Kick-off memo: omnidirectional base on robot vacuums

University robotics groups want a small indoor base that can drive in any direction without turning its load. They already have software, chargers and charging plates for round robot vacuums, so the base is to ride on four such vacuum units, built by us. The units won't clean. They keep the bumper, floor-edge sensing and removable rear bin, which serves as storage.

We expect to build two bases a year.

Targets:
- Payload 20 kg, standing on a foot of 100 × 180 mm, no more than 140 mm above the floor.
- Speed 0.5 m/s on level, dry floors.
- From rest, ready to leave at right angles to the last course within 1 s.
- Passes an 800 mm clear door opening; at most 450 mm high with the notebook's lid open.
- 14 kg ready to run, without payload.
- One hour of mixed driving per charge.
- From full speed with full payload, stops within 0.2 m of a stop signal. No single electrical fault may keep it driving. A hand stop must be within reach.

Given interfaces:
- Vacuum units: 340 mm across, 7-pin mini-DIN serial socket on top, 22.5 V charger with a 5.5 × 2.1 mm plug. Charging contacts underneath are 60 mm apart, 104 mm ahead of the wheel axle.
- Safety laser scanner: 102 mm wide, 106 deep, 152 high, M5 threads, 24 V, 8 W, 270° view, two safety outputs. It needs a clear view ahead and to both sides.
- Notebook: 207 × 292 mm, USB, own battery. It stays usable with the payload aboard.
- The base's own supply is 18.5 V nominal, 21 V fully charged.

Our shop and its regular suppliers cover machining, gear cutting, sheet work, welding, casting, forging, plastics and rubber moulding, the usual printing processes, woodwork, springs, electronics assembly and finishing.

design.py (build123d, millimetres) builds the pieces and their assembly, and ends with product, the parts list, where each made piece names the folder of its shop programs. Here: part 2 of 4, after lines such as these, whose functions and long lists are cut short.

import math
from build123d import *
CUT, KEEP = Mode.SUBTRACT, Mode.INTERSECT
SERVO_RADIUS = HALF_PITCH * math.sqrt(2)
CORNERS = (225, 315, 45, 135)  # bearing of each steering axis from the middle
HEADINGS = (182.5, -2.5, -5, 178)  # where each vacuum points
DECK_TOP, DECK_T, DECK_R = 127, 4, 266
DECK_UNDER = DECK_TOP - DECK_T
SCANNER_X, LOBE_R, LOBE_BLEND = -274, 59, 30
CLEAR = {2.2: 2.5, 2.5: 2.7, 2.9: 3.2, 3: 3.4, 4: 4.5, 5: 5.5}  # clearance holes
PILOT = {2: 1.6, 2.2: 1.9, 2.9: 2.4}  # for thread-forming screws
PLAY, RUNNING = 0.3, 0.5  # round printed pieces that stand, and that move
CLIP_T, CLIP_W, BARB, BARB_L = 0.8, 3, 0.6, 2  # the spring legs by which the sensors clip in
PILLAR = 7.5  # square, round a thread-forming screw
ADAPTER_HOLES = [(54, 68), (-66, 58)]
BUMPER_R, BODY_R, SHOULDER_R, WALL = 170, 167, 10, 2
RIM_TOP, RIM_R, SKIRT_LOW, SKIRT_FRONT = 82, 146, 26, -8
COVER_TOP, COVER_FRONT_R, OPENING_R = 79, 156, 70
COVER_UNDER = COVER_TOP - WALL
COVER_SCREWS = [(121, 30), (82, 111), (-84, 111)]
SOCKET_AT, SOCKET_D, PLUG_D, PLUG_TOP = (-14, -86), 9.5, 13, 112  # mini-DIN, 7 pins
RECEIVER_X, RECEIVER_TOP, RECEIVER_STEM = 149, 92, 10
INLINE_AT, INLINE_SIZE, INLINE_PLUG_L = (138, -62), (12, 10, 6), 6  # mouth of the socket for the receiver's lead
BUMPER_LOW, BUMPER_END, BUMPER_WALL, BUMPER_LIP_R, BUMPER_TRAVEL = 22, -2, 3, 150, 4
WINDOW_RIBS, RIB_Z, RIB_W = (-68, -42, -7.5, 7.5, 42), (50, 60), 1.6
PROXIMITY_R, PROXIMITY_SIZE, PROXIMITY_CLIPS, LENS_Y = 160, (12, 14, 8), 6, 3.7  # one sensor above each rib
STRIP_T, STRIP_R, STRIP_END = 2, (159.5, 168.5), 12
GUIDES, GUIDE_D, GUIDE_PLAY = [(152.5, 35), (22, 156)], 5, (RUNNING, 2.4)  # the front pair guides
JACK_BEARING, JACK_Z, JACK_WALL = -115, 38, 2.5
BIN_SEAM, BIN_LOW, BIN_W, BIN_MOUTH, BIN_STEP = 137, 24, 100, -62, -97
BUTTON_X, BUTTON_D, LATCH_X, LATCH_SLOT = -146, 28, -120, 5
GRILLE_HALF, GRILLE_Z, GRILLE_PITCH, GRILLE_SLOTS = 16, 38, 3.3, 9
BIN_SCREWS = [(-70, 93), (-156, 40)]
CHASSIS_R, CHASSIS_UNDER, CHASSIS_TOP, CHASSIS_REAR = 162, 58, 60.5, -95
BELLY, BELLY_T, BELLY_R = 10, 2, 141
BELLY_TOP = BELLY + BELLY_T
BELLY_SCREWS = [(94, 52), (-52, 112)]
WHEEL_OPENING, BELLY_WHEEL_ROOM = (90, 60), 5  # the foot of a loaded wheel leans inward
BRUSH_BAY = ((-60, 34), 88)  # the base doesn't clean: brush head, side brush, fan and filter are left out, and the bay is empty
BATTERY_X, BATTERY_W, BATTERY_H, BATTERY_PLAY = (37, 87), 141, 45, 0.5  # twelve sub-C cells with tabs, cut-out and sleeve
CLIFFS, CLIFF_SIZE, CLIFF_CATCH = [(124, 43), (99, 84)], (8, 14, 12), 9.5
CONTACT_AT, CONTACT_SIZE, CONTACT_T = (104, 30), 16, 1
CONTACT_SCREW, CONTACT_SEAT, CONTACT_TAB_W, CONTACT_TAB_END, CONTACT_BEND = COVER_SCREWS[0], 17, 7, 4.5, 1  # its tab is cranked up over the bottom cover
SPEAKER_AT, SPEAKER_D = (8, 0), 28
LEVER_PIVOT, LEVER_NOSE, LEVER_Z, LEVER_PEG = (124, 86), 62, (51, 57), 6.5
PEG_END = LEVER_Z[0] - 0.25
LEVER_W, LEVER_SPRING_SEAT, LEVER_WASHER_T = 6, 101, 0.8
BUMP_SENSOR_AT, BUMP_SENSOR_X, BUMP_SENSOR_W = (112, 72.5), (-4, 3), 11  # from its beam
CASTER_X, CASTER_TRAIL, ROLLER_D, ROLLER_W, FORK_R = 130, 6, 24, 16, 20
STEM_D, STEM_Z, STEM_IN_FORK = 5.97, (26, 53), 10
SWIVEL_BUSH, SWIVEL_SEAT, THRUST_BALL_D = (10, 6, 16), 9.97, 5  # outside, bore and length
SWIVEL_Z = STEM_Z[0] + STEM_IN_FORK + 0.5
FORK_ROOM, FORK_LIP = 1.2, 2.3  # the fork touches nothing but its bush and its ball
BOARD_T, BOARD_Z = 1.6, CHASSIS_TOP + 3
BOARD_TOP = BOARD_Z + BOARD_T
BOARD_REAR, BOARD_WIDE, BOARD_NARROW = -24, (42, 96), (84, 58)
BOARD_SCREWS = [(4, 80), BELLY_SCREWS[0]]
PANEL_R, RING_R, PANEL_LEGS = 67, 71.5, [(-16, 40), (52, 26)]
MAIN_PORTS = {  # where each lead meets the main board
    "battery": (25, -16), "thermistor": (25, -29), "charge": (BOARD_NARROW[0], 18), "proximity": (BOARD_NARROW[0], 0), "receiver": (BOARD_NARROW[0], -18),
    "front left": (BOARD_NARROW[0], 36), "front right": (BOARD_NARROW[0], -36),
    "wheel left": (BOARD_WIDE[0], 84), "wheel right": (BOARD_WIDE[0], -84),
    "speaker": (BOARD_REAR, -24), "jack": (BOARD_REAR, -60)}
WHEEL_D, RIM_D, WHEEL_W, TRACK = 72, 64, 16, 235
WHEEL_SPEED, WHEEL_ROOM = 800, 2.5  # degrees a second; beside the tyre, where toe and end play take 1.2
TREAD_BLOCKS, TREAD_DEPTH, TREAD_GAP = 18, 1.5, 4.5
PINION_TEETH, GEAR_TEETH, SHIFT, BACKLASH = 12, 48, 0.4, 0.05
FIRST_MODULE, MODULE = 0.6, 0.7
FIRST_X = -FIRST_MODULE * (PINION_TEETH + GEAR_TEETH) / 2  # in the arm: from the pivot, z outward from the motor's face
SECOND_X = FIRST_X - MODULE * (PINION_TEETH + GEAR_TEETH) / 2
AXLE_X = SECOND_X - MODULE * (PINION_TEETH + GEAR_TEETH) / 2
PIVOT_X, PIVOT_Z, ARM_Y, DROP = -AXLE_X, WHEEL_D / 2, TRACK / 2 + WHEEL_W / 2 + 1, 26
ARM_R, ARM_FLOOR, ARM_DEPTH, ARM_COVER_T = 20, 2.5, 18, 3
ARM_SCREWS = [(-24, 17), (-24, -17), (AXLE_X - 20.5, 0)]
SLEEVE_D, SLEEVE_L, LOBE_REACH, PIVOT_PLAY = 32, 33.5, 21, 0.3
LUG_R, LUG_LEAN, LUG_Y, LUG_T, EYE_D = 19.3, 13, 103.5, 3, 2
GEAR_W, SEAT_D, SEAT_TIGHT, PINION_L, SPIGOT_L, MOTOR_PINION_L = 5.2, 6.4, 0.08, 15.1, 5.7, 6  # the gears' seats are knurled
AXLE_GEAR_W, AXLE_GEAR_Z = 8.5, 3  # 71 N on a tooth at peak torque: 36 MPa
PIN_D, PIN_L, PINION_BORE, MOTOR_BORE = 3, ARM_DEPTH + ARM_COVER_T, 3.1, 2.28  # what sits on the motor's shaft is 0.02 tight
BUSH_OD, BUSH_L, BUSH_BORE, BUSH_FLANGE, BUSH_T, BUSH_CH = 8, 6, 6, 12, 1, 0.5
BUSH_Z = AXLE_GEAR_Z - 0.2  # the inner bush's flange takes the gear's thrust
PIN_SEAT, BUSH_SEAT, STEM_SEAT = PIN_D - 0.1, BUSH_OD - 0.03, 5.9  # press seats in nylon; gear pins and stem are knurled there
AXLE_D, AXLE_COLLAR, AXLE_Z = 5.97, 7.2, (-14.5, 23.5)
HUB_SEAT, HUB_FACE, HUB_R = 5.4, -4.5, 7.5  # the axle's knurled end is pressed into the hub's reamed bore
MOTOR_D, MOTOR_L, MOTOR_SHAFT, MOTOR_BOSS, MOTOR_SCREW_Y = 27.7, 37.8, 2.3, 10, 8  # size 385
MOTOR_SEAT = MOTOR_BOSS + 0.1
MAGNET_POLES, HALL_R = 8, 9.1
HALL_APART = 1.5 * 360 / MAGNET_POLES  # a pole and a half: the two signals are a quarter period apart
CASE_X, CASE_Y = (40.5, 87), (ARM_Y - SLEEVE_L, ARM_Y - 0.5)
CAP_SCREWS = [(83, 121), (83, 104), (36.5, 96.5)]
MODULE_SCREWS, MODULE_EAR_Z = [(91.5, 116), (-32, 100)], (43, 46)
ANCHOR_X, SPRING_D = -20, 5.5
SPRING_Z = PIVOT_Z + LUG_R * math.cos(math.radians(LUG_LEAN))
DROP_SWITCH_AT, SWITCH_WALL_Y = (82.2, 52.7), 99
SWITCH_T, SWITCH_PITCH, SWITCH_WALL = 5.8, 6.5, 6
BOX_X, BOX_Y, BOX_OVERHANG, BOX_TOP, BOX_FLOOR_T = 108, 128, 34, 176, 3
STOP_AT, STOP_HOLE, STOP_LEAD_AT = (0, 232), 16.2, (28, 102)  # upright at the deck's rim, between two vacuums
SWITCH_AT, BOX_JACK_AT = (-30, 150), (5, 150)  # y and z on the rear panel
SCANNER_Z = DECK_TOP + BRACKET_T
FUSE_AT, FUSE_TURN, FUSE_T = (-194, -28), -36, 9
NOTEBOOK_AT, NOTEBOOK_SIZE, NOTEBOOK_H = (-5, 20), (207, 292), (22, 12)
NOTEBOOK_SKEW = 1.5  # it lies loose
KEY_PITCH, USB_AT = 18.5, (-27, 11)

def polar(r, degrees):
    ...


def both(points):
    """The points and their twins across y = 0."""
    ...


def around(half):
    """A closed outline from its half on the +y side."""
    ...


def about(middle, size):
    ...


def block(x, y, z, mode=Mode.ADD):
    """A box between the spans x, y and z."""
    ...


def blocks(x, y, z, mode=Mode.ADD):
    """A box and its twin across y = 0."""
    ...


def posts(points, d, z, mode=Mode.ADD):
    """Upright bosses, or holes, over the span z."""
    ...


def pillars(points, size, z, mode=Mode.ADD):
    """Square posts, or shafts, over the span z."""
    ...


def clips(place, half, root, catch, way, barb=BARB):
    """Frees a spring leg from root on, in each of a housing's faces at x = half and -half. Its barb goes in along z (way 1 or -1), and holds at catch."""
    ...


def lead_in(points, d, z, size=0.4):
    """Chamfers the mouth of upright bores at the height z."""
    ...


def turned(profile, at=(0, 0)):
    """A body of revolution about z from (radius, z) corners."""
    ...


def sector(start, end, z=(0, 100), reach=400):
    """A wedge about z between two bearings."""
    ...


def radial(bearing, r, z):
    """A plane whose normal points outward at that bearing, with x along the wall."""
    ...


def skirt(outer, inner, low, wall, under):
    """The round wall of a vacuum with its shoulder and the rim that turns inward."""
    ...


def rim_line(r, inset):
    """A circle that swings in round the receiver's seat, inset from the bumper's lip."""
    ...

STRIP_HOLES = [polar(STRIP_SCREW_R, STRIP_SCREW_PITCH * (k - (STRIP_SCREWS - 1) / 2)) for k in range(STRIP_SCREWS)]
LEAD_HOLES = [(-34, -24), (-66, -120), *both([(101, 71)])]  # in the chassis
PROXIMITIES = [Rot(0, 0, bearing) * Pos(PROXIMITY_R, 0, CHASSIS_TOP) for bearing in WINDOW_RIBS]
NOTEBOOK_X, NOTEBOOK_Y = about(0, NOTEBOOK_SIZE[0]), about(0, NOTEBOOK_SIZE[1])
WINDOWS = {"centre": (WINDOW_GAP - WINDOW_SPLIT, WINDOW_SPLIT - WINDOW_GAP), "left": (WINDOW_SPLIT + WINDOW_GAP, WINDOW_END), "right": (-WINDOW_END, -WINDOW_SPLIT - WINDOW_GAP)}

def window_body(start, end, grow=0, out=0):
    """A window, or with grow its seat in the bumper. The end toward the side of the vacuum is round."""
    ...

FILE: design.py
def make_left_window():
    return window_body(*WINDOWS["left"])


def make_right_window():
    return window_body(*WINDOWS["right"])


def make_bumper():
    under = COVER_TOP + PLAY
    with BuildPart() as bumper:
        add(skirt(BUMPER_R, BUMPER_LIP_R, BUMPER_LOW, BUMPER_WALL, under))
        with BuildSketch(Plane.XZ) as side:
            Polygon((BUMPER_END, BUMPER_LOW), (200, BUMPER_LOW), (200, 100), (BUMPER_END, 100), align=None)
            fillet(side.vertices().sort_by_distance((BUMPER_END, BUMPER_LOW, 0))[0], 12)
        extrude(amount=200, both=True, mode=KEEP)
        with BuildSketch(Plane.XY.offset(under)):  # the lip swings in round the infrared receiver
            Circle(BUMPER_LIP_R + 2)
            add(rim_line(BUMPER_LIP_R, 0), mode=CUT)
            with Locations((RECEIVER_X, 0)):
                Rectangle(40, 60, mode=KEEP)
        extrude(amount=RIM_TOP - under)
        posts([(RECEIVER_X, 0)], RECEIVER_STEM + 0.2, (under, RIM_TOP), CUT)
        posts(STRIP_HOLES, 6.5, (BUMPER_LOW, BUMPER_LOW + 8))
        posts(STRIP_HOLES, PILOT[2.2], (BUMPER_LOW, BUMPER_LOW + 8), CUT)
        add([window_body(*span, grow=0.2, out=1) for span in WINDOWS.values()], mode=CUT)
        with Locations(*[radial(rib, BUMPER_R - BUMPER_WALL, CHASSIS_TOP + PROXIMITY_SIZE[2] / 2) for rib in WINDOW_RIBS]):
            with GridLocations(2 * LENS_Y + 1, 0, 2, 1):  # a proximity sensor shines out through one and looks through the other
                Box(2 * LENS_Y + 1 - RIB_W, PROXIMITY_SIZE[2] - 1, 2 * BUMPER_WALL, mode=CUT)
    return bumper.part


def make_retaining_strip():
    with BuildPart() as strip:
        with BuildSketch():
            Circle(STRIP_R[1])
            Circle(STRIP_R[0], mode=CUT)
            with Locations((PIVOT_X, 0)):  # lets the gear arms swing down while the bumper is pushed in
                RectangleRounded(22, 2 * (ARM_Y + ARM_DEPTH + ARM_COVER_T + RUNNING), 1, mode=CUT)
            for x, y in both(GUIDES):
                with Locations((x + BUMPER_TRAVEL / 2 + 1, y)):
                    RectangleRounded(BUMPER_TRAVEL + 15, 13, 2)
            with Locations((STRIP_END, 0)):
                Rectangle(200, 400, align=(Align.MIN, Align.CENTER), mode=KEEP)
            for (x, y), play in zip(GUIDES, GUIDE_PLAY):  # the slots' rear ends hold the bumper against its springs
                with Locations(*both([(x + (BUMPER_TRAVEL + 1) / 2, y)])):
                    SlotOverall(BUMPER_TRAVEL + 1 + GUIDE_D, GUIDE_D + play, mode=CUT)
            with Locations(*STRIP_HOLES):
                Circle(CLEAR[2.2] / 2, mode=CUT)
        extrude(amount=STRIP_T)
    return strip.part


def make_receiver():
    top = RECEIVER_TOP - RIM_TOP
    with BuildPart() as receiver:
        add(turned([(0, -8), (RECEIVER_STEM / 2, -8), (RECEIVER_STEM / 2, 0), (9, 0), (9, 1.5), (7, 3), (8.5, top - 3), (9.8, top - 3), (9.8, top - 0.8), (9, top), (0, top)]))
        clips(Rot(0, 0, 90), RECEIVER_STEM / 2, -7.5, COVER_TOP + PLAY - RIM_TOP, -1, barb=0.45)  # behind the bumper's lip
    return receiver.part


def make_inline_socket():
    """Its mouth is at x = 0."""
    length, wide, high = INLINE_SIZE
    with BuildPart() as socket:
        block((-length, 0), about(0, wide), (0, high))
        block((-5, 0), about(0, wide - 2), (1, high - 1), CUT)
        block((-5, 0), about(0, 1), (high - 1.6, high))  # key
    return socket.part


def make_inline_plug():
    _, wide, high = INLINE_SIZE
    with BuildPart() as plug:
        block((-4.8, 0), about(0, wide - 2 + 0.04), (1, high - 1))
        block((-4.8, 0), about(0, 1.4), (high - 1.8, high), CUT)
        block((0, INLINE_PLUG_L), about(0, wide), (0.5, high - 0.5))
    return plug.part


def bin_plan(inset):
    with BuildSketch() as plan:
        Circle(BODY_R - 1 - inset)
        with Locations((BIN_MOUTH + 10 * bool(inset), 0)):
            Rectangle(200, 2 * (BIN_W - inset), align=(Align.MAX, Align.CENTER), mode=KEEP)
    return plan.sketch


BIN_FLOOR_T, BIN_WALL = 1.5, 1.6
BIN_FLOOR = BIN_LOW + BIN_FLOOR_T


def make_bin():
    top, low_top = COVER_UNDER - PLAY, CHASSIS_UNDER - 0.5
    with BuildPart() as dust_bin:
        with BuildSketch(Plane.XY.offset(BIN_FLOOR)):
            add(bin_plan(0))
        extrude(amount=top - BIN_FLOOR)
        add(turned([(0, 0), (BODY_R - 1, 0), (BODY_R - 1, 72), (BODY_R - 3, top), (0, top)]), mode=KEEP)
        block((BIN_STEP, 0), (-BIN_W, BIN_W), (low_top, top), CUT)  # goes under the chassis
        with BuildPart(mode=CUT):
            with BuildSketch(Plane.XY.offset(BIN_FLOOR)):
                add(bin_plan(BIN_WALL))
            extrude(amount=top - BIN_WALL - BIN_FLOOR)
            block((BIN_STEP - BIN_WALL, 0), (-BIN_W, BIN_W), (low_top - BIN_WALL, top), CUT)
        with BuildPart():
            add(skirt(BODY_R, RIM_R, BIN_LOW, WALL, top))
            add(sector(BIN_SEAM + 0.2, 360 - BIN_SEAM - 0.2), mode=KEEP)
        posts([(BUTTON_X, 0)], BUTTON_D + 12, (top, RIM_TOP - 0.4))
        posts(both(BIN_SCREWS), 7, (BIN_FLOOR, BIN_FLOOR + 10))
        blocks(about(BIN_SCREWS[0][0], 5), (BIN_SCREWS[0][1], BIN_W), (BIN_FLOOR, BIN_FLOOR + 10))
        posts(both(BIN_SCREWS), PILOT[2.9], (BIN_FLOOR, BIN_FLOOR + 10), CUT)
        with BuildSketch(Plane.XY.offset(top - BIN_WALL)):  # slit round the latch's tongue and its button
            for grow, mode in ((1, Mode.ADD), (0, CUT)):
                with Locations((BUTTON_X, 0)):
                    Circle(BUTTON_D / 2 + grow, mode=mode)
                    Rectangle(BIN_STEP - 4 - BUTTON_X, 18 + 2 * grow, align=(Align.MIN, Align.CENTER), mode=mode)
        extrude(amount=10, mode=CUT)
        block((BUTTON_X + BUTTON_D / 2, BUTTON_X + 22), about(0, 18), (top, RIM_TOP), CUT)
        with BuildSketch(Plane.XZ):  # barb, with its ramp toward the front
            Polygon((LATCH_X - LATCH_SLOT / 2, top), (LATCH_X + 1.1, top), (LATCH_X - 1.7, top + 1.3), (LATCH_X - LATCH_SLOT / 2, top + 1.3), align=None)
        extrude(amount=8, both=True)
        with BuildPart(mode=CUT):  # exhaust grille
            for k in range(GRILLE_SLOTS):
                add(sector(180 - GRILLE_HALF, 180 + GRILLE_HALF, about(GRILLE_Z + k * GRILLE_PITCH, 1.6)))
            block((-BODY_R + 10, 0), (-100, 100), (0, 100), CUT)
            for y in (-16, 16):
                block((-200, 0), about(y, 2), (0, 100), CUT)
        with Locations(*[radial(bearing, BODY_R - 3.6, GRILLE_Z + GRILLE_PITCH * (GRILLE_SLOTS - 1) / 2) for bearing in (169, 180, 191)]):
            Box(1.6, 36, 3)  # ribs behind the grille
    return dust_bin.part


def make_bin_floor():
    with BuildPart() as floor:
        with BuildSketch():
            Circle(BODY_R - WALL - PLAY)
            with Locations((BIN_MOUTH, 0)):
                Rectangle(200, 2 * BIN_W, align=(Align.MAX, Align.CENTER), mode=KEEP)
        extrude(amount=BIN_FLOOR_T)
        posts(both(BIN_SCREWS), CLEAR[2.9], (0, BIN_FLOOR_T), CUT)
    return floor.part


# ======================================================================== Vacuum: chassis and what it carries
REAR_BEAM, FRONT_BEAM = (-46, -42), (98, 101)
SIDE_BEAM = (ARM_Y + ARM_DEPTH + BUSH_L + 1.5, ARM_Y + ARM_DEPTH + BUSH_L + 4.5)
BRIDGE_Z, BATTERY_LEAD_Z = 51.5, 24
BRIDGE_RAMP, BRIDGE_ROOT_R = (PIVOT_X - 18, PIVOT_X - 2), 6  # where the side beam hands the wheel's load to the bridge
CASTER_WELL_D = 2 * (FORK_R + FORK_LIP + FORK_ROOM)
HOUSING_SCREW, HOUSING_SPIGOT, WING_Z = (CASTER_X, 28), 12, (25, 28)
CONTACT_LEAD, CLIFF_SLOT = 3.5, (CLIFF_SIZE[0] + 0.4, CLIFF_SIZE[1] - 3)  # pass the leads
SWIVEL_DRILL, BALL_Z = SWIVEL_SEAT - 0.17, STEM_Z[1] + THRUST_BALL_D / 2
BALL_SEAT_TIP = BALL_Z + THRUST_BALL_D / 2 / math.cos(math.radians(30))
SWIVEL_BORE = [  # radius and z: the bush's reamed seat, the drill's cone, and the cone that centres the ball
    (0, SWIVEL_Z), (SWIVEL_SEAT / 2, SWIVEL_Z), (SWIVEL_SEAT / 2, SWIVEL_Z + SWIVEL_BUSH[2]), (SWIVEL_DRILL / 2, SWIVEL_Z + SWIVEL_BUSH[2]), (SWIVEL_DRILL / 2, STEM_Z[1]),
    (3.2, STEM_Z[1] + 1), (3.2, BALL_SEAT_TIP - 3.2 * math.tan(math.radians(30))), (0, BALL_SEAT_TIP)]


def cliff_shafts(at, top):
    """The shafts of a pair of cliff sensors, with a window for each barb and a slot for the lead."""
    (x, y), (_, wide, high) = at, CLIFF_SIZE
    outside = about(x, CLIFF_SLOT[0] + 2 * WALL)
    blocks(outside, about(y, wide + 2 * WALL), (BELLY_TOP, top))
    blocks(about(x, CLIFF_SLOT[0]), about(y, wide + 0.4), (BELLY_TOP, BELLY_TOP + high + 0.2), CUT)
    blocks(about(x, CLIFF_SLOT[0]), about(y, CLIFF_SLOT[1]), (BELLY_TOP, top), CUT)
    blocks(outside, about(y, CLIP_W + 1), (BELLY_TOP + CLIFF_CATCH, BELLY_TOP + CLIFF_CATCH + BARB_L + 0.5), CUT)


def make_chassis():
    under, (bay_x, bay_y) = CHASSIS_UNDER, BRUSH_BAY
    with BuildPart() as chassis:
        add(turned([(0, under), (CHASSIS_R - 2, under), (CHASSIS_R - 2, SKIRT_LOW), (CHASSIS_R, SKIRT_LOW), (CHASSIS_R, CHASSIS_TOP), (0, CHASSIS_TOP)]))
        block((SKIRT_FRONT, 200), (-200, 200), (0, BUMPER_LOW + 9), CUT)  # the bumper's bosses pass below
        with BuildPart():  # carries the skirt on over the arms' pivots
            add(turned([(CHASSIS_R - 14, BRIDGE_Z), (CHASSIS_R, BRIDGE_Z), (CHASSIS_R, under), (CHASSIS_R - 14, under)]))
            block((20, FRONT_BEAM[1]), (-200, 200), (0, under), KEEP)
            with BuildSketch(Plane.XZ):  # its end slopes as the arm does, and so laps the side beam
                Polygon((0, BRIDGE_Z), (BRIDGE_RAMP[1], BRIDGE_Z), (BRIDGE_RAMP[0], under), (0, under), align=None)
            extrude(amount=SIDE_BEAM[0] - 1.5, both=True, mode=CUT)
        with BuildPart():  # beams behind, beside and ahead of the wheels bring their load in to the posts
            block(REAR_BEAM, (-200, 200), (SKIRT_LOW, under))
            blocks((REAR_BEAM[0], PIVOT_X - 4), SIDE_BEAM, (BUMPER_LOW + 9, under))
            blocks((REAR_BEAM[0], PIVOT_X - 4), (SIDE_BEAM[1], 200), (under - 2, under))
            blocks(FRONT_BEAM, (CLIFFS[1][1] + 7.5, 200), (BUMPER_LOW + 9, under))
            blocks((BATTERY_X[1] + BATTERY_PLAY, CLIFFS[1][0] - 4.2), (BATTERY_W / 2 + BATTERY_PLAY, CLIFFS[1][1] - 7.2), (SKIRT_LOW, under))
            blocks((REAR_BEAM[0], 20), ((TRACK + WHEEL_W) / 2 + WHEEL_ROOM, SIDE_BEAM[0]), (PIVOT_Z + ARM_R, under))  # the arms' upper stops
            (front_x, front_y), (side_x, side_y) = GUIDES  # their pillars are let into the skirt
            blocks((front_x - 4, 200), about(front_y, 8), (BUMPER_LOW + PLAY, under))
            blocks(about(side_x, 8), (side_y - 4, 200), (BUMPER_LOW + PLAY, under))
            posts([(0, 0)], 2 * CHASSIS_R, (0, under), KEEP)
        with BuildPart(mode=CUT) as room:  # for the arms' pivots
            blocks((PIVOT_X - 4, 78), (136, 170), (0, BRIDGE_Z))
            fillet(room.edges().filter_by(Axis.Y).group_by(Axis.Z)[-1].group_by(Axis.X)[0], BRIDGE_ROOT_R)
        with BuildSketch(Plane.XY.offset(under - 3)):  # a knock on the bumper lands on these pads, not on its guides
            with Locations((-BUMPER_TRAVEL, 0)):
                Circle(BUMPER_R - BUMPER_WALL)
            with Locations((CHASSIS_R, 0)):
                Rectangle(12, 60, mode=KEEP)
            with Locations(*both([(3, BUMPER_R - BUMPER_WALL - 3.5)])):
                Rectangle(8, 5)
        extrude(amount=CHASSIS_TOP - under + 3)
        blocks((140, 170), (LEVER_NOSE - 10, LEVER_NOSE + 6), (0, under), CUT)  # windows for the levers
        blocks((-104, bay_x[0]), (BIN_W + 0.5, BIN_W + 2.5), (BIN_LOW - 2.5, under))  # the bin's guides
        blocks((-104, bay_x[0]), (BIN_W - 3, BIN_W + 2.5), (BIN_LOW - 2.5, BIN_LOW))
        blocks((bay_x[0] - 1.7, bay_x[0] + 0.3), (bay_y, BIN_W + 2.5), (BELLY_TOP, under))
        blocks((bay_x[0], bay_x[1] + 2), (bay_y, bay_y + 2), (BELLY_TOP, under))  # brush bay
        block((bay_x[1], bay_x[1] + 2), (-bay_y, bay_y), (BELLY_TOP, under))
        pocket_x, pocket_w = (BATTERY_X[0] - BATTERY_PLAY, BATTERY_X[1] + BATTERY_PLAY), BATTERY_W + 2 * BATTERY_PLAY
        block((bay_x[1], pocket_x[1] + 2), about(0, pocket_w + 4), (BELLY_TOP, under))  # battery pocket
        block(pocket_x, about(0, pocket_w), (BELLY_TOP, under), CUT)
        blocks(pocket_x, about(BATTERY_W / 4, 12), (BELLY_TOP + BATTERY_H + BATTERY_PLAY, under))  # lands that keep the pack down, clear of its tabs
        (plug_x, plug_y), (_, sense_y) = MAIN_PORTS["battery"], MAIN_PORTS["thermistor"]  # the battery's plugs are pulled from below, in the open bay
        block((bay_x[1], pocket_x[0]), (sense_y - 3, plug_y + 3.5), (BELLY_TOP, BATTERY_LEAD_Z + 3), CUT)
        block(about(plug_x, 8), (sense_y - 5, plug_y + 7), (under, CHASSIS_TOP), CUT)
        blocks((ADAPTER_HOLES[1][0] + 6, bay_x[1]), about(ADAPTER_HOLES[1][1], 3), (under - 24, under))  # from the brush bay's walls toward the posts
        blocks((ADAPTER_HOLES[1][0] + 4.3, bay_x[0] + 0.3), (ADAPTER_HOLES[1][1] - 1.5, bay_y), (under - 8, under))
        block((CHASSIS_REAR - 200, CHASSIS_REAR), about(0, 2 * BIN_W + 1), (0, 100), CUT)
        block((-200, -104), (-200, 200), (0, 100), CUT)
        posts([(CASTER_X, 0)], HOUSING_SPIGOT + PLAY, (under, CHASSIS_TOP), CUT)  # centres the caster's housing
        posts(both([HOUSING_SCREW]), CLEAR[2.9], (under, CHASSIS_TOP), CUT)
        pillars(both([CONTACT_AT]), CONTACT_LEAD, (under, CHASSIS_TOP), CUT)
        with Locations(*[place * Pos(-PROXIMITY_SIZE[0] / 2, 0, 0) for place in PROXIMITIES]):  # take the sensors' clips, with room for the barbs below
            Box(PROXIMITY_CLIPS + PLAY, CLIP_W + PLAY, 2 * (CHASSIS_TOP - under), mode=CUT)
            block(about(0, PROXIMITY_CLIPS + 2), about(0, CLIP_W + PLAY), (BRIDGE_Z - CHASSIS_TOP, under - CHASSIS_TOP), CUT)
        cliff_shafts(CLIFFS[1], under)
        for x, y in CLIFFS:
            blocks(about(x, CLIFF_SLOT[0]), about(y, CLIFF_SLOT[1]), (under, CHASSIS_TOP), CUT)
        posts(both(GUIDES), GUIDE_D, (BUMPER_LOW - STRIP_T, BUMPER_LOW + PLAY))
        posts(both([LEVER_PIVOT]), 9, (LEVER_Z[1] + PLAY, under))
        posts(both([LEVER_PIVOT]), LEVER_PEG, (PEG_END, under))
        blocks((LEVER_SPRING_SEAT - 3, LEVER_SPRING_SEAT), about(LEVER_NOSE, 8), (LEVER_Z[0] - 1, under))
        with Locations(*[Plane((LEVER_SPRING_SEAT, side * LEVER_NOSE, sum(LEVER_Z) / 2), z_dir=(1, 0, 0)) for side in (1, -1)]):
            Cylinder(2, 4, align=(Align.CENTER, Align.CENTER, Align.MIN))
        for grow, mode in ((1.3, Mode.ADD), (0.2, CUT)):  # seats of the bump sensors
            blocks((BUMP_SENSOR_AT[0] + BUMP_SENSOR_X[0] - grow, BUMP_SENSOR_AT[0] + BUMP_SENSOR_X[1] + grow), about(BUMP_SENSOR_AT[1], BUMP_SENSOR_W + 2 * grow), (under - 1.5, under), mode)
        blocks(about(BUMP_SENSOR_AT[0] + sum(BUMP_SENSOR_X) / 2, CLIP_W + PLAY), about(BUMP_SENSOR_AT[1], BUMP_SENSOR_W + PLAY), (under, CHASSIS_TOP), CUT)  # take their clips
        for points, low in ((COVER_SCREWS + BOARD_SCREWS[:1], 50), (MODULE_SCREWS, MODULE_EAR_Z[1]), (BELLY_SCREWS, BELLY_TOP)):
            pillars(both(points), PILLAR, (low, under))
        (front_x, front_y), (rear_x, rear_y) = BELLY_SCREWS  # webs brace the long pillars
        blocks((pocket_x[1], front_x), about(front_y, WALL), (BELLY_TOP, under))
        blocks((rear_x, REAR_BEAM[0]), about(rear_y, WALL), (SKIRT_LOW, under))
        posts(both(COVER_SCREWS + BOARD_SCREWS), PILOT[2.9], (50, CHASSIS_TOP), CUT)
        posts(both(MODULE_SCREWS), PILOT[2.9], (MODULE_EAR_Z[1], under), CUT)
        posts(both(BELLY_SCREWS), PILOT[2.9], (BELLY_TOP, BELLY_TOP + 10), CUT)
        posts(both([LEVER_PIVOT]), PILOT[2.9], (PEG_END, CHASSIS_TOP), CUT)
        posts([SPEAKER_AT], SPEAKER_D + 4.4, (under - 5, under))
        posts([SPEAKER_AT], SPEAKER_D + 0.2, (under - 5, under), CUT)
        block((SPEAKER_AT[0] - 18, SPEAKER_AT[0]), (-3, 3), (under - 5, under), CUT)
        blocks((-30, 30), about(TRACK / 2, WHEEL_W + 2 * WHEEL_ROOM), (under, CHASSIS_TOP), CUT)  # the wheels reach through
        posts(LEAD_HOLES, 7.5, (under, CHASSIS_TOP), CUT)
        blocks((PIVOT_X - 8, DROP_SWITCH_AT[0] + 4), (80.5, 88), (under, CHASSIS_TOP), CUT)  # passes the wheel harness with its plug
        blocks(about(DROP_SWITCH_AT[0], 8), (88, SWITCH_WALL_Y), (under, CHASSIS_TOP), CUT)
        with Locations(radial(JACK_BEARING, CHASSIS_R - JACK_WALL / 2, JACK_Z)):
            Box(20, 20, JACK_WALL)
            Cylinder(4.1, 8, mode=CUT)
    return chassis.part


def make_caster_housing():
    """The caster's well, with a wing on each side for a charging contact and a cliff sensor."""
    under, well, (screw_x, screw_y) = CHASSIS_UNDER, [(CASTER_X, 0)], HOUSING_SCREW
    with BuildPart() as housing:
        posts(well, 2 * FORK_R + 10, (BUMPER_LOW + 1, under))
        for x, y in both([CONTACT_AT]):  # the contacts' legs reach through the bottom cover
            pillars([(x, y)], PILLAR, (BELLY_TOP, WING_Z[1]))
            pillars([(x, y)], CONTACT_SIZE, (BELLY, BELLY_TOP))
        blocks((CONTACT_AT[0] - PILLAR / 2, screw_x), (FORK_R, CLIFFS[0][1] - CLIFF_SIZE[1] / 2), WING_Z)
        blocks(about(CONTACT_SCREW[0], PILLAR), (CONTACT_SCREW[1] - PILLAR / 2, CLIFFS[0][1] - CLIFF_SIZE[1] / 2), (CONTACT_SEAT, WING_Z[1]))
        blocks((screw_x - WALL, screw_x), (FORK_R, screw_y + PILLAR / 2), (WING_Z[1], under))
        posts(both([HOUSING_SCREW]), PILLAR, (under - 10, under))
        cliff_shafts(CLIFFS[0], WING_Z[1])
        posts(well, CASTER_WELL_D, (BELLY, under), CUT)
        posts(well, SWIVEL_BUSH[0] + 8, (SWIVEL_Z, under))
        posts(well, HOUSING_SPIGOT, (under, CHASSIS_TOP))
        chamfer(housing.edges().group_by(Axis.Z)[-1], 0.5)
        for x, y in ((CASTER_WELL_D + 1, WALL), (WALL, CASTER_WELL_D + 1)):  # ribs
            block(about(CASTER_X, x), about(0, y), (40, under))
        add(turned(SWIVEL_BORE, well[0]), mode=CUT)
        lead_in(well, SWIVEL_SEAT, SWIVEL_Z)
        pillars(both([CONTACT_AT]), CONTACT_LEAD, (BELLY, WING_Z[1]), CUT)
        posts(both([CONTACT_SCREW]), PILOT[2.9], (CONTACT_SEAT, WING_Z[1]), CUT)
        posts(both([HOUSING_SCREW]), PILOT[2.9], (under - 8.5, under), CUT)
    return housing.part


CONTACT_WEB_X, CONTACT_HOLE_X = CONTACT_SIZE / 2 + 1 + CONTACT_BEND, CONTACT_SCREW[0] - CONTACT_AT[0]  # from the middle of its pad
CONTACT_RISE = CONTACT_SEAT - BELLY


def make_bottom_cover():
    bay_x, bay_y = BRUSH_BAY
    with BuildPart() as cover:
        add(turned([(0, BELLY), (BELLY_R + 1, BELLY), (BELLY_R + 6, BELLY + 5), (BELLY_R + 6, BELLY + 7), (BELLY_R + 5, BELLY + 7), (BELLY_R, BELLY_TOP), (0, BELLY_TOP)]))
        posts([(CASTER_X, 0)], 2 * FORK_R + 10, (BELLY, BELLY + 7))
        posts([(CASTER_X, 0)], CASTER_WELL_D, (BELLY_TOP, BELLY + 7), CUT)
        posts([(CASTER_X, 0)], 2 * (FORK_R + FORK_ROOM), (BELLY, BELLY_TOP), CUT)  # keeps the caster in by its flange
        block((-200, bay_x[0] - 1.7), (-200, 200), (0, 30), CUT)
        block((-200, bay_x[1]), (-bay_y, bay_y), (0, 30), CUT)
        with BuildSketch():  # wheels and arms swing through
            with Locations(*both([(7, (TRACK - WHEEL_W) / 2 - BELLY_WHEEL_ROOM + WHEEL_OPENING[1] / 2)])):
                RectangleRounded(*WHEEL_OPENING, 4)
            with Locations(*both([(50, 145.5)])):
                RectangleRounded(40, 40, 4)
        extrude(amount=30, mode=CUT)
        for x, y in both(CLIFFS):
            block(about(x, CLIFF_SIZE[0] - 2), about(y, CLIFF_SIZE[1] - 3), (BELLY, BELLY_TOP), CUT)
        blocks(about(CONTACT_AT[0], CONTACT_SIZE + 1), about(CONTACT_AT[1], CONTACT_SIZE + 1), (BELLY, BELLY_TOP), CUT)
        blocks((CONTACT_AT[0], CONTACT_AT[0] + CONTACT_WEB_X + CONTACT_T + RUNNING), about(CONTACT_AT[1], CONTACT_TAB_W + 1), (BELLY, BELLY_TOP), CUT)
        posts(both(BELLY_SCREWS), CLEAR[2.9], (BELLY, BELLY_TOP), CUT)
    return cover.part


def make_charging_contact():
    t, r, web, rise, end = CONTACT_T, CONTACT_BEND, CONTACT_WEB_X, CONTACT_RISE, CONTACT_HOLE_X + CONTACT_TAB_END
    with BuildPart() as contact:
        with BuildSketch(Plane.XZ) as crank:
            Polygon((0, 0), (web + t, 0), (web + t, rise), (end, rise), (end, rise + t), (web, rise + t), (web, t), (0, t), align=None)
            for corner, radius in (((web + t, 0), r + t), ((web, t), r), ((web, rise + t), r + t), ((web + t, rise), r)):
                fillet(crank.vertices().sort_by_distance((*corner, 0))[0], radius)
        extrude(amount=CONTACT_TAB_W / 2, both=True)
        fillet(contact.edges().filter_by(Axis.Z).group_by(Axis.X)[-1], 1.5)
        with BuildSketch():
            RectangleRounded(CONTACT_SIZE, CONTACT_SIZE, 1.5)
        extrude(amount=t)
        posts([(CONTACT_HOLE_X, 0)], CLEAR[2.9], (rise, rise + t), CUT)
    return contact.part


NOSE_R = 4
NOSE_X = math.sqrt((BUMPER_R - BUMPER_WALL - NOSE_R) ** 2 - LEVER_NOSE ** 2)


def make_bumper_lever():
    """About its pivot, with z = 0 at half its height, so that it serves both sides."""
    nose, half = (NOSE_X - LEVER_PIVOT[0], LEVER_NOSE - LEVER_PIVOT[1]), (LEVER_Z[1] - LEVER_Z[0]) / 2
    with BuildPart() as lever:
        with BuildSketch():
            Circle(5.5)
            Polygon((-LEVER_W / 2, 0), (-LEVER_W / 2, nose[1] - NOSE_R), (nose[0], nose[1] - NOSE_R), (nose[0], nose[1] + NOSE_R), (9, nose[1] + NOSE_R), (LEVER_W / 2, nose[1] + 10), (LEVER_W / 2, 0), align=None)
            with Locations(nose):
                Circle(NOSE_R)
            Circle((LEVER_PEG + RUNNING) / 2, mode=CUT)
        extrude(amount=half, both=True)
        with Locations(Plane((-LEVER_W / 2, nose[1], 0), z_dir=(-1, 0, 0))):
            Cylinder(2, 4, align=(Align.CENTER, Align.CENTER, Align.MIN))  # guides the spring
        for z in (-half, half):
            lead_in([(0, 0)], LEVER_PEG + RUNNING, z, 0.3)
        block((BUMP_SENSOR_AT[0] + 0.8 - LEVER_PIVOT[0], 0), about(BUMP_SENSOR_AT[1] - 0.6 - LEVER_PIVOT[1], 1.6), (-1.1, 1.1))  # vane: from 0.8 before the beam to 0.8 past it
    return lever.part


def make_bump_sensor():
    """A slotted light barrier, hanging from z = 0."""
    with BuildPart() as sensor:
        block(BUMP_SENSOR_X, about(0, BUMP_SENSOR_W), (-8, 0))
        block((-2.5, BUMP_SENSOR_X[1]), about(0, 5), (-8, -2), CUT)
        clips(Pos(sum(BUMP_SENSOR_X) / 2, 0) * Rot(0, 0, 90), BUMP_SENSOR_W / 2, -5, CHASSIS_TOP - CHASSIS_UNDER, 1)
    return sensor.part

def make_switch_case():
    with BuildPart() as case:
        block((-6.4, 6.4), (-1.5, 5), (0, SWITCH_T))
        posts([(x, 0) for x in about(0, SWITCH_PITCH)], 2.2, (0, SWITCH_T), CUT)
        for x in (-5.08, 0, 5.08):
            block(about(x, 0.5), (-5, -1.5), about(SWITCH_T / 2, 1.2))
    return case.part


def make_switch_leaf():
    with BuildPart() as leaf:
        with BuildSketch(Plane.XY.offset(SWITCH_T / 2)):
            Polygon((-5.9, 5), (-4.9, 5), (-4.9, 5.26), (5.15, 7.48), (5.1, 7.78), (-5.9, 5.35), align=None)
        extrude(amount=1.6, both=True)
    return leaf.part


def make_cliff_sensor():
    with BuildPart() as sensor:
        block(about(0, CLIFF_SIZE[0]), about(0, CLIFF_SIZE[1]), (0, CLIFF_SIZE[2]))
        posts(both([(0, 2.8)]), 4, (0, 2), CUT)  # emitter and receiver
        clips(Pos(), CLIFF_SIZE[0] / 2, 2.5, CLIFF_CATCH, 1)
    return sensor.part


def make_proximity_sensor():
    """It looks along +x from x = 0, and stands on z = 0."""
    deep, wide, high = PROXIMITY_SIZE
    with BuildPart() as sensor:
        block((-deep, 0), about(0, wide), (0, high))
        clips(Pos(-deep / 2, 0), PROXIMITY_CLIPS / 2, 5, CHASSIS_UNDER - CHASSIS_TOP, -1)
        with Locations(*[Plane((0, y, high / 2), z_dir=(1, 0, 0)) for y in (-LENS_Y, LENS_Y)]):
            Cylinder(2, 4, mode=CUT)  # emitter and receiver
    return sensor.part


def make_speaker():
    with BuildPart() as speaker:
        add(turned([(0, -1.5), (SPEAKER_D / 2 - 2, 0), (SPEAKER_D / 2, 0), (SPEAKER_D / 2, -1.5), (11, -3.2), (6.75, -3.2), (6.75, -5), (0, -5)]))
    return speaker.part


def make_jack(pin):
    with BuildPart() as jack:
        add(turned([(0, -13), (3.25, -13), (3.25, -8), (4, -8), (4, 0), (5, 0), (5, 2), (2.85, 2), (2.85, -7), (pin / 2, -7), (pin / 2, 1), (0, 1)]))
    return jack.part


def make_jack_nut():
    with BuildPart() as nut:
        with BuildSketch():
            RegularPolygon(13 / 2, 6, major_radius=False)
            Circle(4, mode=CUT)
        extrude(amount=4)
    return nut.part


def main_board_outline():
    with BuildSketch() as outline:
        ear, neck = BOARD_SCREWS[1][0] + 5, BOARD_NARROW[1] - 12
        Polygon(*around([(BOARD_NARROW[0], neck), (ear, neck), (ear, BOARD_NARROW[1]), (BOARD_WIDE[0], BOARD_NARROW[1]), BOARD_WIDE, (BOARD_REAR, BOARD_WIDE[1])]), align=None)
        fillet(outline.vertices(), 3)
    return outline.sketch


def make_main_board():
    with BuildPart() as board:
        extrude(main_board_outline(), amount=BOARD_T, dir=(0, 0, 1))
        posts(both(BOARD_SCREWS + PANEL_LEGS), CLEAR[2.9], (0, BOARD_T), CUT)
    return board.part


def make_serial_socket():
    top = COVER_UNDER - 0.5 - BOARD_TOP
    with BuildPart() as socket:
        posts([(0, 0)], PLUG_D, (0, top))
        posts([(0, 0)], SOCKET_D, (top - 8, top), CUT)
        block((-1, 1), (SOCKET_D / 2 - 1.2, SOCKET_D / 2 + 0.5), (top - 8, top))  # key
    return socket.part


def make_serial_plug():
    top = PLUG_TOP - COVER_UNDER + 0.5
    with BuildPart() as plug:
        add(turned([(0, -7.5), (SOCKET_D / 2, -7.5), (SOCKET_D / 2, 0), (PLUG_D / 2 - 0.3, 0), (PLUG_D / 2, 4), (PLUG_D / 2, 17), (PLUG_D / 2 + 0.8, 17.5), (PLUG_D / 2 + 0.8, top - 5), (4, top), (0, top)]))
        block((-1.2, 1.2), (SOCKET_D / 2 - 1.4, SOCKET_D), (-7.5, 0), CUT)
    return plug.part


ROLLER_Z, FORK_FLANGE = ROLLER_D / 2, (BELLY_TOP + 1, BELLY_TOP + 3.5)
ROLLER_PIN_L = 30


def make_caster_fork():
    with BuildPart() as fork:
        add(turned([(0, 7.5), (FORK_R - 4, 7.5), (FORK_R, 11.5), (FORK_R, FORK_FLANGE[0]), (FORK_R + FORK_LIP, FORK_FLANGE[0]), (FORK_R + FORK_LIP, FORK_FLANGE[1]),
                    (FORK_R, FORK_FLANGE[1] + 2), (FORK_R - 2, 27), (7.5, 30), (7.5, STEM_Z[0] + STEM_IN_FORK), (0, STEM_Z[0] + STEM_IN_FORK)]))
        with Locations(Plane((-CASTER_TRAIL, 0, ROLLER_Z), z_dir=(0, 1, 0))):
            Cylinder(ROLLER_D / 2 + 0.8, ROLLER_W + 0.6, mode=CUT)
            Cylinder(PIN_SEAT / 2, 3 * FORK_R, mode=CUT)
        posts([(0, 0)], STEM_SEAT, (STEM_Z[0], STEM_Z[0] + STEM_IN_FORK), CUT)
        lead_in([(0, 0)], STEM_SEAT, STEM_Z[0] + STEM_IN_FORK)
    return fork.part


ROLLER_BORE, ROLLER_CHAMFER = 3.1, 2


def make_caster_roller():
    r, c = ROLLER_D / 2, ROLLER_CHAMFER
    with BuildPart() as roller:
        add(turned([(ROLLER_BORE / 2, 0), (r - c, 0), (r, c), (r, ROLLER_W - c), (r - c, ROLLER_W), (ROLLER_BORE / 2, ROLLER_W)]))
    return roller.part


# ======================================================================== Wheel module
def tip_radius(module, teeth, shift):
    return module * (teeth / 2 + 1 + shift)


def teeth_outline(module, teeth, shift):
    """Involute teeth of 20 degrees, one of them on +x."""
    angle = math.radians(20)
    base, root, tip = module * teeth / 2 * math.cos(angle), module * (teeth / 2 - 1.25 + shift), tip_radius(module, teeth, shift)

    def half_width(r):
        pressure = math.acos(min(base / r, 1))
        return math.degrees((math.pi / 2 + 2 * shift * math.tan(angle) - BACKLASH / module) / teeth + math.tan(angle) - angle - math.tan(pressure) + pressure)

    radii = (root, (max(root, base) + tip) / 2, tip)
    with BuildSketch() as outline:
        with BuildLine():
            for k in range(teeth):
                rising, falling = ([polar(r, 360 * k / teeth + side * half_width(r)) for r in radii] for side in (-1, 1))
                ThreePointArc(*rising)
                Line(rising[-1], falling[-1])
                ThreePointArc(*reversed(falling))
                Line(falling[0], polar(root, 360 * (k + 1) / teeth - half_width(root)))
        make_face()
    return outline.sketch


def make_motor_pinion():
    with BuildPart() as pinion:
        extrude(teeth_outline(FIRST_MODULE, PINION_TEETH, SHIFT), amount=MOTOR_PINION_L)
        posts([(0, 0)], MOTOR_BORE, (0, MOTOR_PINION_L), CUT)
    return pinion.part


def make_pinion():
    seat = (SEAT_D + SEAT_TIGHT) / 2
    with BuildPart() as pinion:
        with BuildSketch(Plane.XY.offset(SPIGOT_L)):
            add(teeth_outline(MODULE, PINION_TEETH, SHIFT))
        extrude(amount=PINION_L - SPIGOT_L)
        add(turned([(0, 0), (seat - 0.3, 0), (seat, 0.3), (seat, SPIGOT_L), (0, SPIGOT_L)]))  # the gear is pressed on here
        posts([(0, 0)], PINION_BORE, (0, PINION_L), CUT)
    return pinion.part


def make_gear(module=MODULE, wide=GEAR_W):
    with BuildPart() as gear:
        extrude(teeth_outline(module, GEAR_TEETH, -SHIFT), amount=wide)
        posts([(0, 0)], SEAT_D, (0, wide), CUT)
    return gear.part


def make_first_gear():
    return make_gear(FIRST_MODULE)


def make_axle_gear():
    return make_gear(MODULE, AXLE_GEAR_W)


AXLE_PROFILE = [  # radius and z, from the wheel's end
    ((HUB_SEAT + SEAT_TIGHT) / 2 - 0.3, AXLE_Z[0]), ((HUB_SEAT + SEAT_TIGHT) / 2, AXLE_Z[0] + 0.3), ((HUB_SEAT + SEAT_TIGHT) / 2, HUB_FACE), (AXLE_D / 2, HUB_FACE + 0.5),
    (AXLE_D / 2, AXLE_GEAR_Z), ((SEAT_D + SEAT_TIGHT) / 2, AXLE_GEAR_Z + 0.5),
    ((SEAT_D + SEAT_TIGHT) / 2, AXLE_GEAR_Z + AXLE_GEAR_W), (AXLE_COLLAR / 2, AXLE_GEAR_Z + AXLE_GEAR_W), (AXLE_COLLAR / 2, ARM_DEPTH - 0.2), (AXLE_D / 2, ARM_DEPTH - 0.2),
    (AXLE_D / 2, AXLE_Z[1] - 0.4), (AXLE_D / 2 - 0.4, AXLE_Z[1])]
AXLE_THREAD, AXLE_DRILLED = 4.3, 5.4


def make_axle():
    with BuildPart() as axle:
        add(turned([(0, AXLE_Z[0]), *AXLE_PROFILE, (0, AXLE_Z[1])]))
        posts([(0, 0)], 3, (AXLE_Z[0], AXLE_Z[0] + AXLE_THREAD), CUT)  # tapped M3
        posts([(0, 0)], 2.5, (AXLE_Z[0], AXLE_Z[0] + AXLE_DRILLED), CUT)
    return axle.part


WHEEL_Z = (-1 - WHEEL_W, -1)


def make_wheel_hub():
    with BuildPart() as hub:
        add(turned([(0, WHEEL_Z[0]), (RIM_D / 2 - 0.6, WHEEL_Z[0]), (RIM_D / 2, WHEEL_Z[0] + 0.6), (RIM_D / 2, WHEEL_Z[1]), (RIM_D / 2 - 2, WHEEL_Z[1]),
                    (RIM_D / 2 - 2, AXLE_Z[0]), (HUB_R, AXLE_Z[0]), (HUB_R, HUB_FACE), (0, HUB_FACE)]))
        with BuildSketch(Plane.XY.offset(AXLE_Z[0])):
            with PolarLocations(RIM_D / 4 + 2.5, 6):
                Rectangle(RIM_D / 2 - 7, 1.6)
        extrude(amount=8)
        posts([(0, 0)], HUB_SEAT, (AXLE_Z[0], HUB_FACE), CUT)
        posts([(0, 0)], CLEAR[3], (WHEEL_Z[0], AXLE_Z[0]), CUT)
        lead_in([(0, 0)], HUB_SEAT, HUB_FACE)
    return hub.part


def make_tyre():
    with BuildPart() as tyre:
        posts([(0, 0)], WHEEL_D, about(0, WHEEL_W))
        posts([(0, 0)], RIM_D, about(0, WHEEL_W), CUT)
        for side, start in ((1, 0), (-1, 180 / TREAD_BLOCKS)):  # two staggered rows of blocks
            with BuildSketch():
                with PolarLocations(WHEEL_D / 2, TREAD_BLOCKS, start):
                    Rectangle(2 * TREAD_DEPTH, TREAD_GAP)
            extrude(amount=side * WHEEL_W / 2, mode=CUT)
    return tyre.part


def arm_outline():
    nose, knee = 13, -20
    lean = math.degrees(math.asin((ARM_R - nose) / -knee))
    with BuildSketch() as outline:
        Circle(nose)
        with Locations(((knee + AXLE_X) / 2, 0)):
            SlotCenterToCenter(knee - AXLE_X, 2 * ARM_R)
        x, y = polar(ARM_R, 90 - lean)
        Polygon(*around([polar(nose, 90 - lean), (knee + x, y)]), align=None)
        with Locations(ARM_SCREWS[2]):
            Circle(3.5)
    return outline.sketch


def lug_outline(grow=0):
    """The spring's lug on the sleeve, leaning forward from +y."""
    with BuildSketch() as outline:
        with Locations(Location(polar(LUG_R - 3, 90 - LUG_LEAN), 90 - LUG_LEAN)):
            SlotCenterToCenter(6, 5 + 2 * grow)
    return outline.sketch


def make_gear_arm():
    """Alike above and below its axis, so that it serves both sides."""
    with BuildPart() as arm:
        extrude(arm_outline(), amount=ARM_DEPTH, dir=(0, 0, 1))
        add(turned([(0, 1.5), (13, 1.5), (SLEEVE_D / 2, 0), (SLEEVE_D / 2, 0.6 - SLEEVE_L), (SLEEVE_D / 2 - 0.6, -SLEEVE_L), (0, -SLEEVE_L)]))
        with BuildSketch(Plane.XY.offset(LUG_Y - ARM_Y)):
            add(lug_outline())
            with Locations(polar(LUG_R, 90 - LUG_LEAN)):
                Circle(EYE_D / 2, mode=CUT)
            mirror(about=Plane.XZ)
        extrude(amount=LUG_T / 2, both=True)
        block((SLEEVE_D / 2 - 1, LOBE_REACH), (-1.5, 1.5), (1 - SLEEVE_L, 5 - SLEEVE_L))  # works the drop switch
        posts([(AXLE_X, 0)], BUSH_OD + 7, (BUSH_Z - BUSH_L, 0))
        posts([(0, 0)], MOTOR_D + 0.5, (-SLEEVE_L, 0), CUT)
        with BuildSketch(Plane.XY.offset(ARM_FLOOR)):  # room for the gears
            Circle(11)
            for x, module in ((FIRST_X, FIRST_MODULE), (SECOND_X, MODULE), (AXLE_X, MODULE)):
                with Locations((x, 0)):
                    Circle(tip_radius(module, GEAR_TEETH, -SHIFT) + 0.6)
        extrude(amount=ARM_DEPTH, mode=CUT)
        posts([(0, 0)], MOTOR_SEAT, (0, ARM_FLOOR), CUT)  # reamed with the pins' seats: it sets the first mesh
        posts(both([(0, MOTOR_SCREW_Y)]), CLEAR[2.5] + 0.1, (0, ARM_FLOOR), CUT)
        posts([(FIRST_X, 0), (SECOND_X, 0)], PIN_SEAT, (0, ARM_FLOOR), CUT)
        posts([(AXLE_X, 0)], BUSH_SEAT, (BUSH_Z - BUSH_L, ARM_FLOOR), CUT)
        posts([(AXLE_X, 0)], BUSH_FLANGE + RUNNING, (BUSH_Z - BUSH_T, ARM_FLOOR), CUT)
        posts(ARM_SCREWS, PILOT[2.2], (ARM_DEPTH - 9, ARM_DEPTH), CUT)
        lead_in([(AXLE_X, 0)], BUSH_SEAT, BUSH_Z - BUSH_T)
        lead_in([(FIRST_X, 0), (SECOND_X, 0)], PIN_SEAT, ARM_FLOOR, 0.3)
        lead_in([(0, 0)], MOTOR_D + 0.5, -SLEEVE_L)
    return arm.part


def make_arm_cover():
    with BuildPart() as cover:
        extrude(arm_outline(), amount=ARM_COVER_T, dir=(0, 0, 1))
        posts([(AXLE_X, 0)], BUSH_OD + 7, (ARM_COVER_T, BUSH_L))
        posts([(AXLE_X, 0)], BUSH_SEAT, (0, BUSH_L), CUT)
        posts([(FIRST_X, 0), (SECOND_X, 0)], PIN_D, (0, ARM_COVER_T), CUT)  # carry the pins' far ends
        posts(ARM_SCREWS, CLEAR[2.2], (0, ARM_COVER_T), CUT)
        posts([(AXLE_X, 0)], BUSH_FLANGE + RUNNING, (0, BUSH_T), CUT)
        lead_in([(AXLE_X, 0)], BUSH_SEAT, BUSH_T)
        lead_in([(FIRST_X, 0), (SECOND_X, 0)], PIN_D, 0)
    return cover.part


def make_motor():
    with BuildPart() as motor:
        add(turned([(0, 2), (MOTOR_BOSS / 2, 2), (MOTOR_BOSS / 2, 0), (MOTOR_D / 2 - 0.9, 0), (MOTOR_D / 2, -0.9), (MOTOR_D / 2, 5.5 - MOTOR_L), (MOTOR_D / 2 - 0.5, 5.5 - MOTOR_L),
                    (MOTOR_D / 2 - 0.5, -MOTOR_L), (MOTOR_BOSS / 2, -MOTOR_L), (MOTOR_BOSS / 2, -MOTOR_L - 2.5), (0, -MOTOR_L - 2.5)]))
        posts([(0, 0)], MOTOR_SHAFT + 0.04, (-MOTOR_L - 3, 2), CUT)
        posts(both([(0, MOTOR_SCREW_Y)]), 2.5, (-3, 0), CUT)
        for x in (-9, 9):
            block(about(x, 0.4), about(0, 2.8), (-MOTOR_L - 5, -MOTOR_L))  # terminals
    return motor.part


def make_encoder_board():
    with BuildPart() as board:
        posts([(0, 0)], 26, (-1.6, 0))
        posts([(0, 0)], 4, (-1.6, 0), CUT)
        for x in (-9, 9):
            block(about(x, 0.4), about(0, 2.8), (-1.6, 0), CUT)
        with Locations((0, 0, -3.3)):
            with PolarLocations(HALL_R, 2, 90 - HALL_APART / 2, 2 * HALL_APART):
                Box(1.8, 4, 3.4)  # Hall sensors
    return board.part


PIVOT = Plane((PIVOT_X, 0, PIVOT_Z), (1, 0, 0), (0, -1, 0))  # x forward, y up


def make_left_module_case():
    with BuildPart() as case:
        with BuildSketch(Plane.XZ.offset(-CASE_Y[1])):
            Polygon((CASE_X[0], PIVOT_Z), (CASE_X[1], PIVOT_Z), (CASE_X[1], MODULE_EAR_Z[1]), (77.5, MODULE_EAR_Z[1]), (72, CHASSIS_UNDER), (48, CHASSIS_UNDER), (CASE_X[0], 49), align=None)
        extrude(amount=CASE_Y[1] - CASE_Y[0])
        block((ANCHOR_X - 8, 50), (CASE_Y[0], CASE_Y[0] + 5), (MODULE_EAR_Z[0], CHASSIS_UNDER))  # tail
        block((ANCHOR_X - 8, ANCHOR_X - 4), (CASE_Y[0], LUG_Y + LUG_T / 2), (SPRING_Z - 4, CHASSIS_UNDER))
        block((ANCHOR_X - 4, ANCHOR_X + 3), about(LUG_Y, LUG_T), (SPRING_Z - 4, CHASSIS_UNDER))  # the spring's hook goes through this eye
        with Locations(Plane((ANCHOR_X, LUG_Y, SPRING_Z), z_dir=(0, 1, 0))):
            Cylinder(EYE_D / 2, LUG_T, mode=CUT)
        posts(CAP_SCREWS[2:], 7, (PIVOT_Z, MODULE_EAR_Z[1]))
        block((CAP_SCREWS[2][0], CASE_X[0]), about(CAP_SCREWS[2][1], 7), (PIVOT_Z, MODULE_EAR_Z[1]))
        posts(MODULE_SCREWS, 10, MODULE_EAR_Z)
        block((CASE_X[1] - 1, MODULE_SCREWS[0][0]), about(MODULE_SCREWS[0][1], 10), MODULE_EAR_Z)
        block((MODULE_SCREWS[1][0], ANCHOR_X), (CASE_Y[0], MODULE_SCREWS[1][1] + 5), MODULE_EAR_Z)
        block((CASE_X[0], 69), about(LUG_Y, SPRING_D + 1), (48, CHASSIS_UNDER), CUT)  # channel for lug and spring
        block((72, 90), (SWITCH_WALL_Y, SWITCH_WALL_Y + SWITCH_WALL), (MODULE_EAR_Z[0], CHASSIS_UNDER))
        block((73.5, 90), (CASE_Y[0], SWITCH_WALL_Y), (PIVOT_Z, CHASSIS_UNDER), CUT)  # room for switch and lobe
        with Locations(*[Plane((x, SWITCH_WALL_Y, DROP_SWITCH_AT[1]), z_dir=(0, 1, 0)) for x in about(DROP_SWITCH_AT[0], SWITCH_PITCH)]):
            Cylinder(PILOT[2] / 2, SWITCH_WALL, align=(Align.CENTER, Align.CENTER, Align.MIN), mode=CUT)
        with Locations(PIVOT.offset(-sum(CASE_Y) / 2)):
            Cylinder((SLEEVE_D + PIVOT_PLAY) / 2, 40, mode=CUT)
        posts(MODULE_SCREWS, CLEAR[2.9], MODULE_EAR_Z, CUT)
        posts(CAP_SCREWS, PILOT[2.9], (PIVOT_Z, MODULE_EAR_Z[1]), CUT)
    return case.part


def make_right_module_case():
    return mirror(make_left_module_case(), Plane.XZ)


def make_left_module_cap():
    flange = (PIVOT_Z - 3, PIVOT_Z)
    with BuildPart() as cap:
        with Locations(PIVOT.offset(-sum(CASE_Y) / 2)):
            Cylinder(SLEEVE_D / 2 + 3, CASE_Y[1] - CASE_Y[0])
        with Locations(PIVOT.offset(-LUG_Y)):
            Cylinder(LUG_R + 2.5, LUG_T + 5)
        block((0, 100), (0, 200), (PIVOT_Z, 100), CUT)
        block((CASE_X[0], CASE_X[1]), CASE_Y, flange)
        posts(CAP_SCREWS[2:], 7, flange)
        block((CAP_SCREWS[2][0], CASE_X[0]), about(CAP_SCREWS[2][1], 7), flange)
        block((73.5, 90), (CASE_Y[0], SWITCH_WALL_Y), flange, CUT)
        with Locations(PIVOT.offset(-sum(CASE_Y) / 2)):
            Cylinder((SLEEVE_D + PIVOT_PLAY) / 2, 40, mode=CUT)
        with BuildSketch(PIVOT.offset(-LUG_Y)):  # the lower lug runs in this slot, whose front end stops the drop
            Polygon((0, 0), polar(30, LUG_LEAN - 105), polar(30, LUG_LEAN + DROP - 90), align=None)
            with Locations(Location(polar(LUG_R, LUG_LEAN + DROP - 90), LUG_LEAN + DROP - 90)):
                Rectangle(16, 5)
        extrude(amount=(LUG_T + PIVOT_PLAY) / 2, both=True, mode=CUT)
        posts(CAP_SCREWS, 6, (10, flange[0]), CUT)
        posts(CAP_SCREWS, CLEAR[2.9], flange, CUT)
    return cap.part


def make_right_module_cap():
    return mirror(make_left_module_cap(), Plane.XZ)


# ======================================================================== Pins and standard parts
def make_pin(d, length):
    with BuildPart() as pin:
        posts([(0, 0)], d, (0, length))
        chamfer(pin.edges().filter_by(GeomType.CIRCLE), d / 10)
    return pin.part


def make_gear_pin():
    return make_pin(PIN_D, PIN_L)  # knurled at its z = 0 end


def make_caster_stem():
    return make_pin(STEM_D, STEM_Z[1] - STEM_Z[0])


def make_swivel_bush():
    outside, bore, length = SWIVEL_BUSH
    with BuildPart() as bush:
        posts([(0, 0)], outside, (0, length))
        posts([(0, 0)], bore, (0, length), CUT)
        chamfer(bush.edges().filter_by(GeomType.CIRCLE), 0.3)
    return bush.part


def make_ball(d):
    with BuildPart() as ball:
        Sphere(d / 2)
    return ball.part


def make_bush():
    with BuildPart() as bush:
        with Locations((0, 0, BUSH_T - BUSH_L)):
            Cylinder(BUSH_OD / 2, BUSH_L, align=(Align.CENTER, Align.CENTER, Align.MIN))
        chamfer(bush.edges().filter_by(GeomType.CIRCLE).sort_by(Axis.Z)[0], BUSH_CH, BUSH_CH * math.tan(math.radians(30)), reference=bush.faces().filter_by(GeomType.CYLINDER)[0])
        Cylinder(BUSH_FLANGE / 2, BUSH_T, align=(Align.CENTER, Align.CENTER, Align.MIN))
        Cylinder(BUSH_BORE / 2, 3 * BUSH_L, mode=Mode.SUBTRACT)
        rims = bush.edges().filter_by(GeomType.CIRCLE)
        chamfer(rims.group_by(Axis.Z)[-1].sort_by(SortBy.RADIUS)[0], 0.3 * BUSH_T)
        fillet(rims.group_by(Axis.Z)[-1].sort_by(SortBy.RADIUS)[-1], 0.2 * BUSH_T)
    return bush.part


def make_insert():
    with BuildPart() as insert:
        posts([(0, 0)], 5, (-6, 0))
        posts([(0, 0)], 4, (-6, 0), CUT)
    return insert.part


def make_screw(kind, d, length):
    """Kinds: cap (ISO 4762), button (ISO 7380), pan (ISO 7045) and tapping."""
    r = d / 2
    head = {"cap": [(0.9 * d, 0), (0.9 * d, 0.9 * d), (0.8 * d, d)], "button": [(0.95 * d, 0), (0.95 * d, 0.08 * d), (0.8 * d, 0.3 * d), (0.4 * d, 0.55 * d)],
            "pan": [(d, 0), (d, 0.38 * d), (0.58 * d, 0.8 * d)], "tapping": [(0.95 * d, 0), (0.95 * d, 0.48 * d), (0.62 * d, 0.83 * d)]}[kind]
    tip = [(0.1 * d, -length), (r, 0.8 * d - length)] if kind == "tapping" else [(0.38 * d, -length), (r, 0.12 * d - length)]
    top = head[-1][1]
    with BuildPart() as screw:
        add(turned([(0, -length), *tip, (r, 0), *head, (0, top)]))
        with BuildSketch(Plane.XY.offset(top)):
            if kind in ("cap", "button"):
                RegularPolygon((0.4 if kind == "cap" else 0.31) * d, 6, major_radius=False)
            else:
                Rectangle(d, 0.25 * d)
                Rectangle(0.25 * d, d)
        extrude(amount=-0.55 * top, mode=CUT)
    return screw.part


# ======================================================================== Where the copies stand
SIDES = (1, -1)  # left, right
OVER = Rot(180, 0, 0)
SERVOS = [Rot(0, 0, corner) * Pos(SERVO_RADIUS, 0, DECK_UNDER) for corner in CORNERS]
UNITS = [Pos(*polar(SERVO_RADIUS, corner)) * Rot(0, 0, heading) for corner, heading in zip(CORNERS, HEADINGS)]
ARM_PLACES = [Location(Plane((PIVOT_X, side * ARM_Y, PIVOT_Z), (1, 0, 0), (0, side, 0))) for side in SIDES]
ARMS = [unit * arm for unit in UNITS for arm in ARM_PLACES]
HALF_TOOTH = Rot(0, 0, 180 / GEAR_TEETH)
SCANNER = Pos(SCANNER_X, 0, SCANNER_Z)
NOTEBOOK = Pos(*NOTEBOOK_AT, BOX_TOP) * Rot(0, 0, NOTEBOOK_SKEW)
STOP = Pos(*STOP_AT, DECK_TOP)
MAIN_SWITCH, BOX_JACK = (Location(Plane((BOX_X, *at), (0, 1, 0), (1, 0, 0))) for at in (SWITCH_AT, BOX_JACK_AT))
USB = NOTEBOOK * Location(Plane((USB_AT[0], NOTEBOOK_Y[0], USB_AT[1]), (1, 0, 0), (0, -1, 0)))
FUSE = Pos(*FUSE_AT, DECK_TOP) * Rot(0, 0, FUSE_TURN)
JACK = Location(radial(JACK_BEARING, CHASSIS_R, JACK_Z))
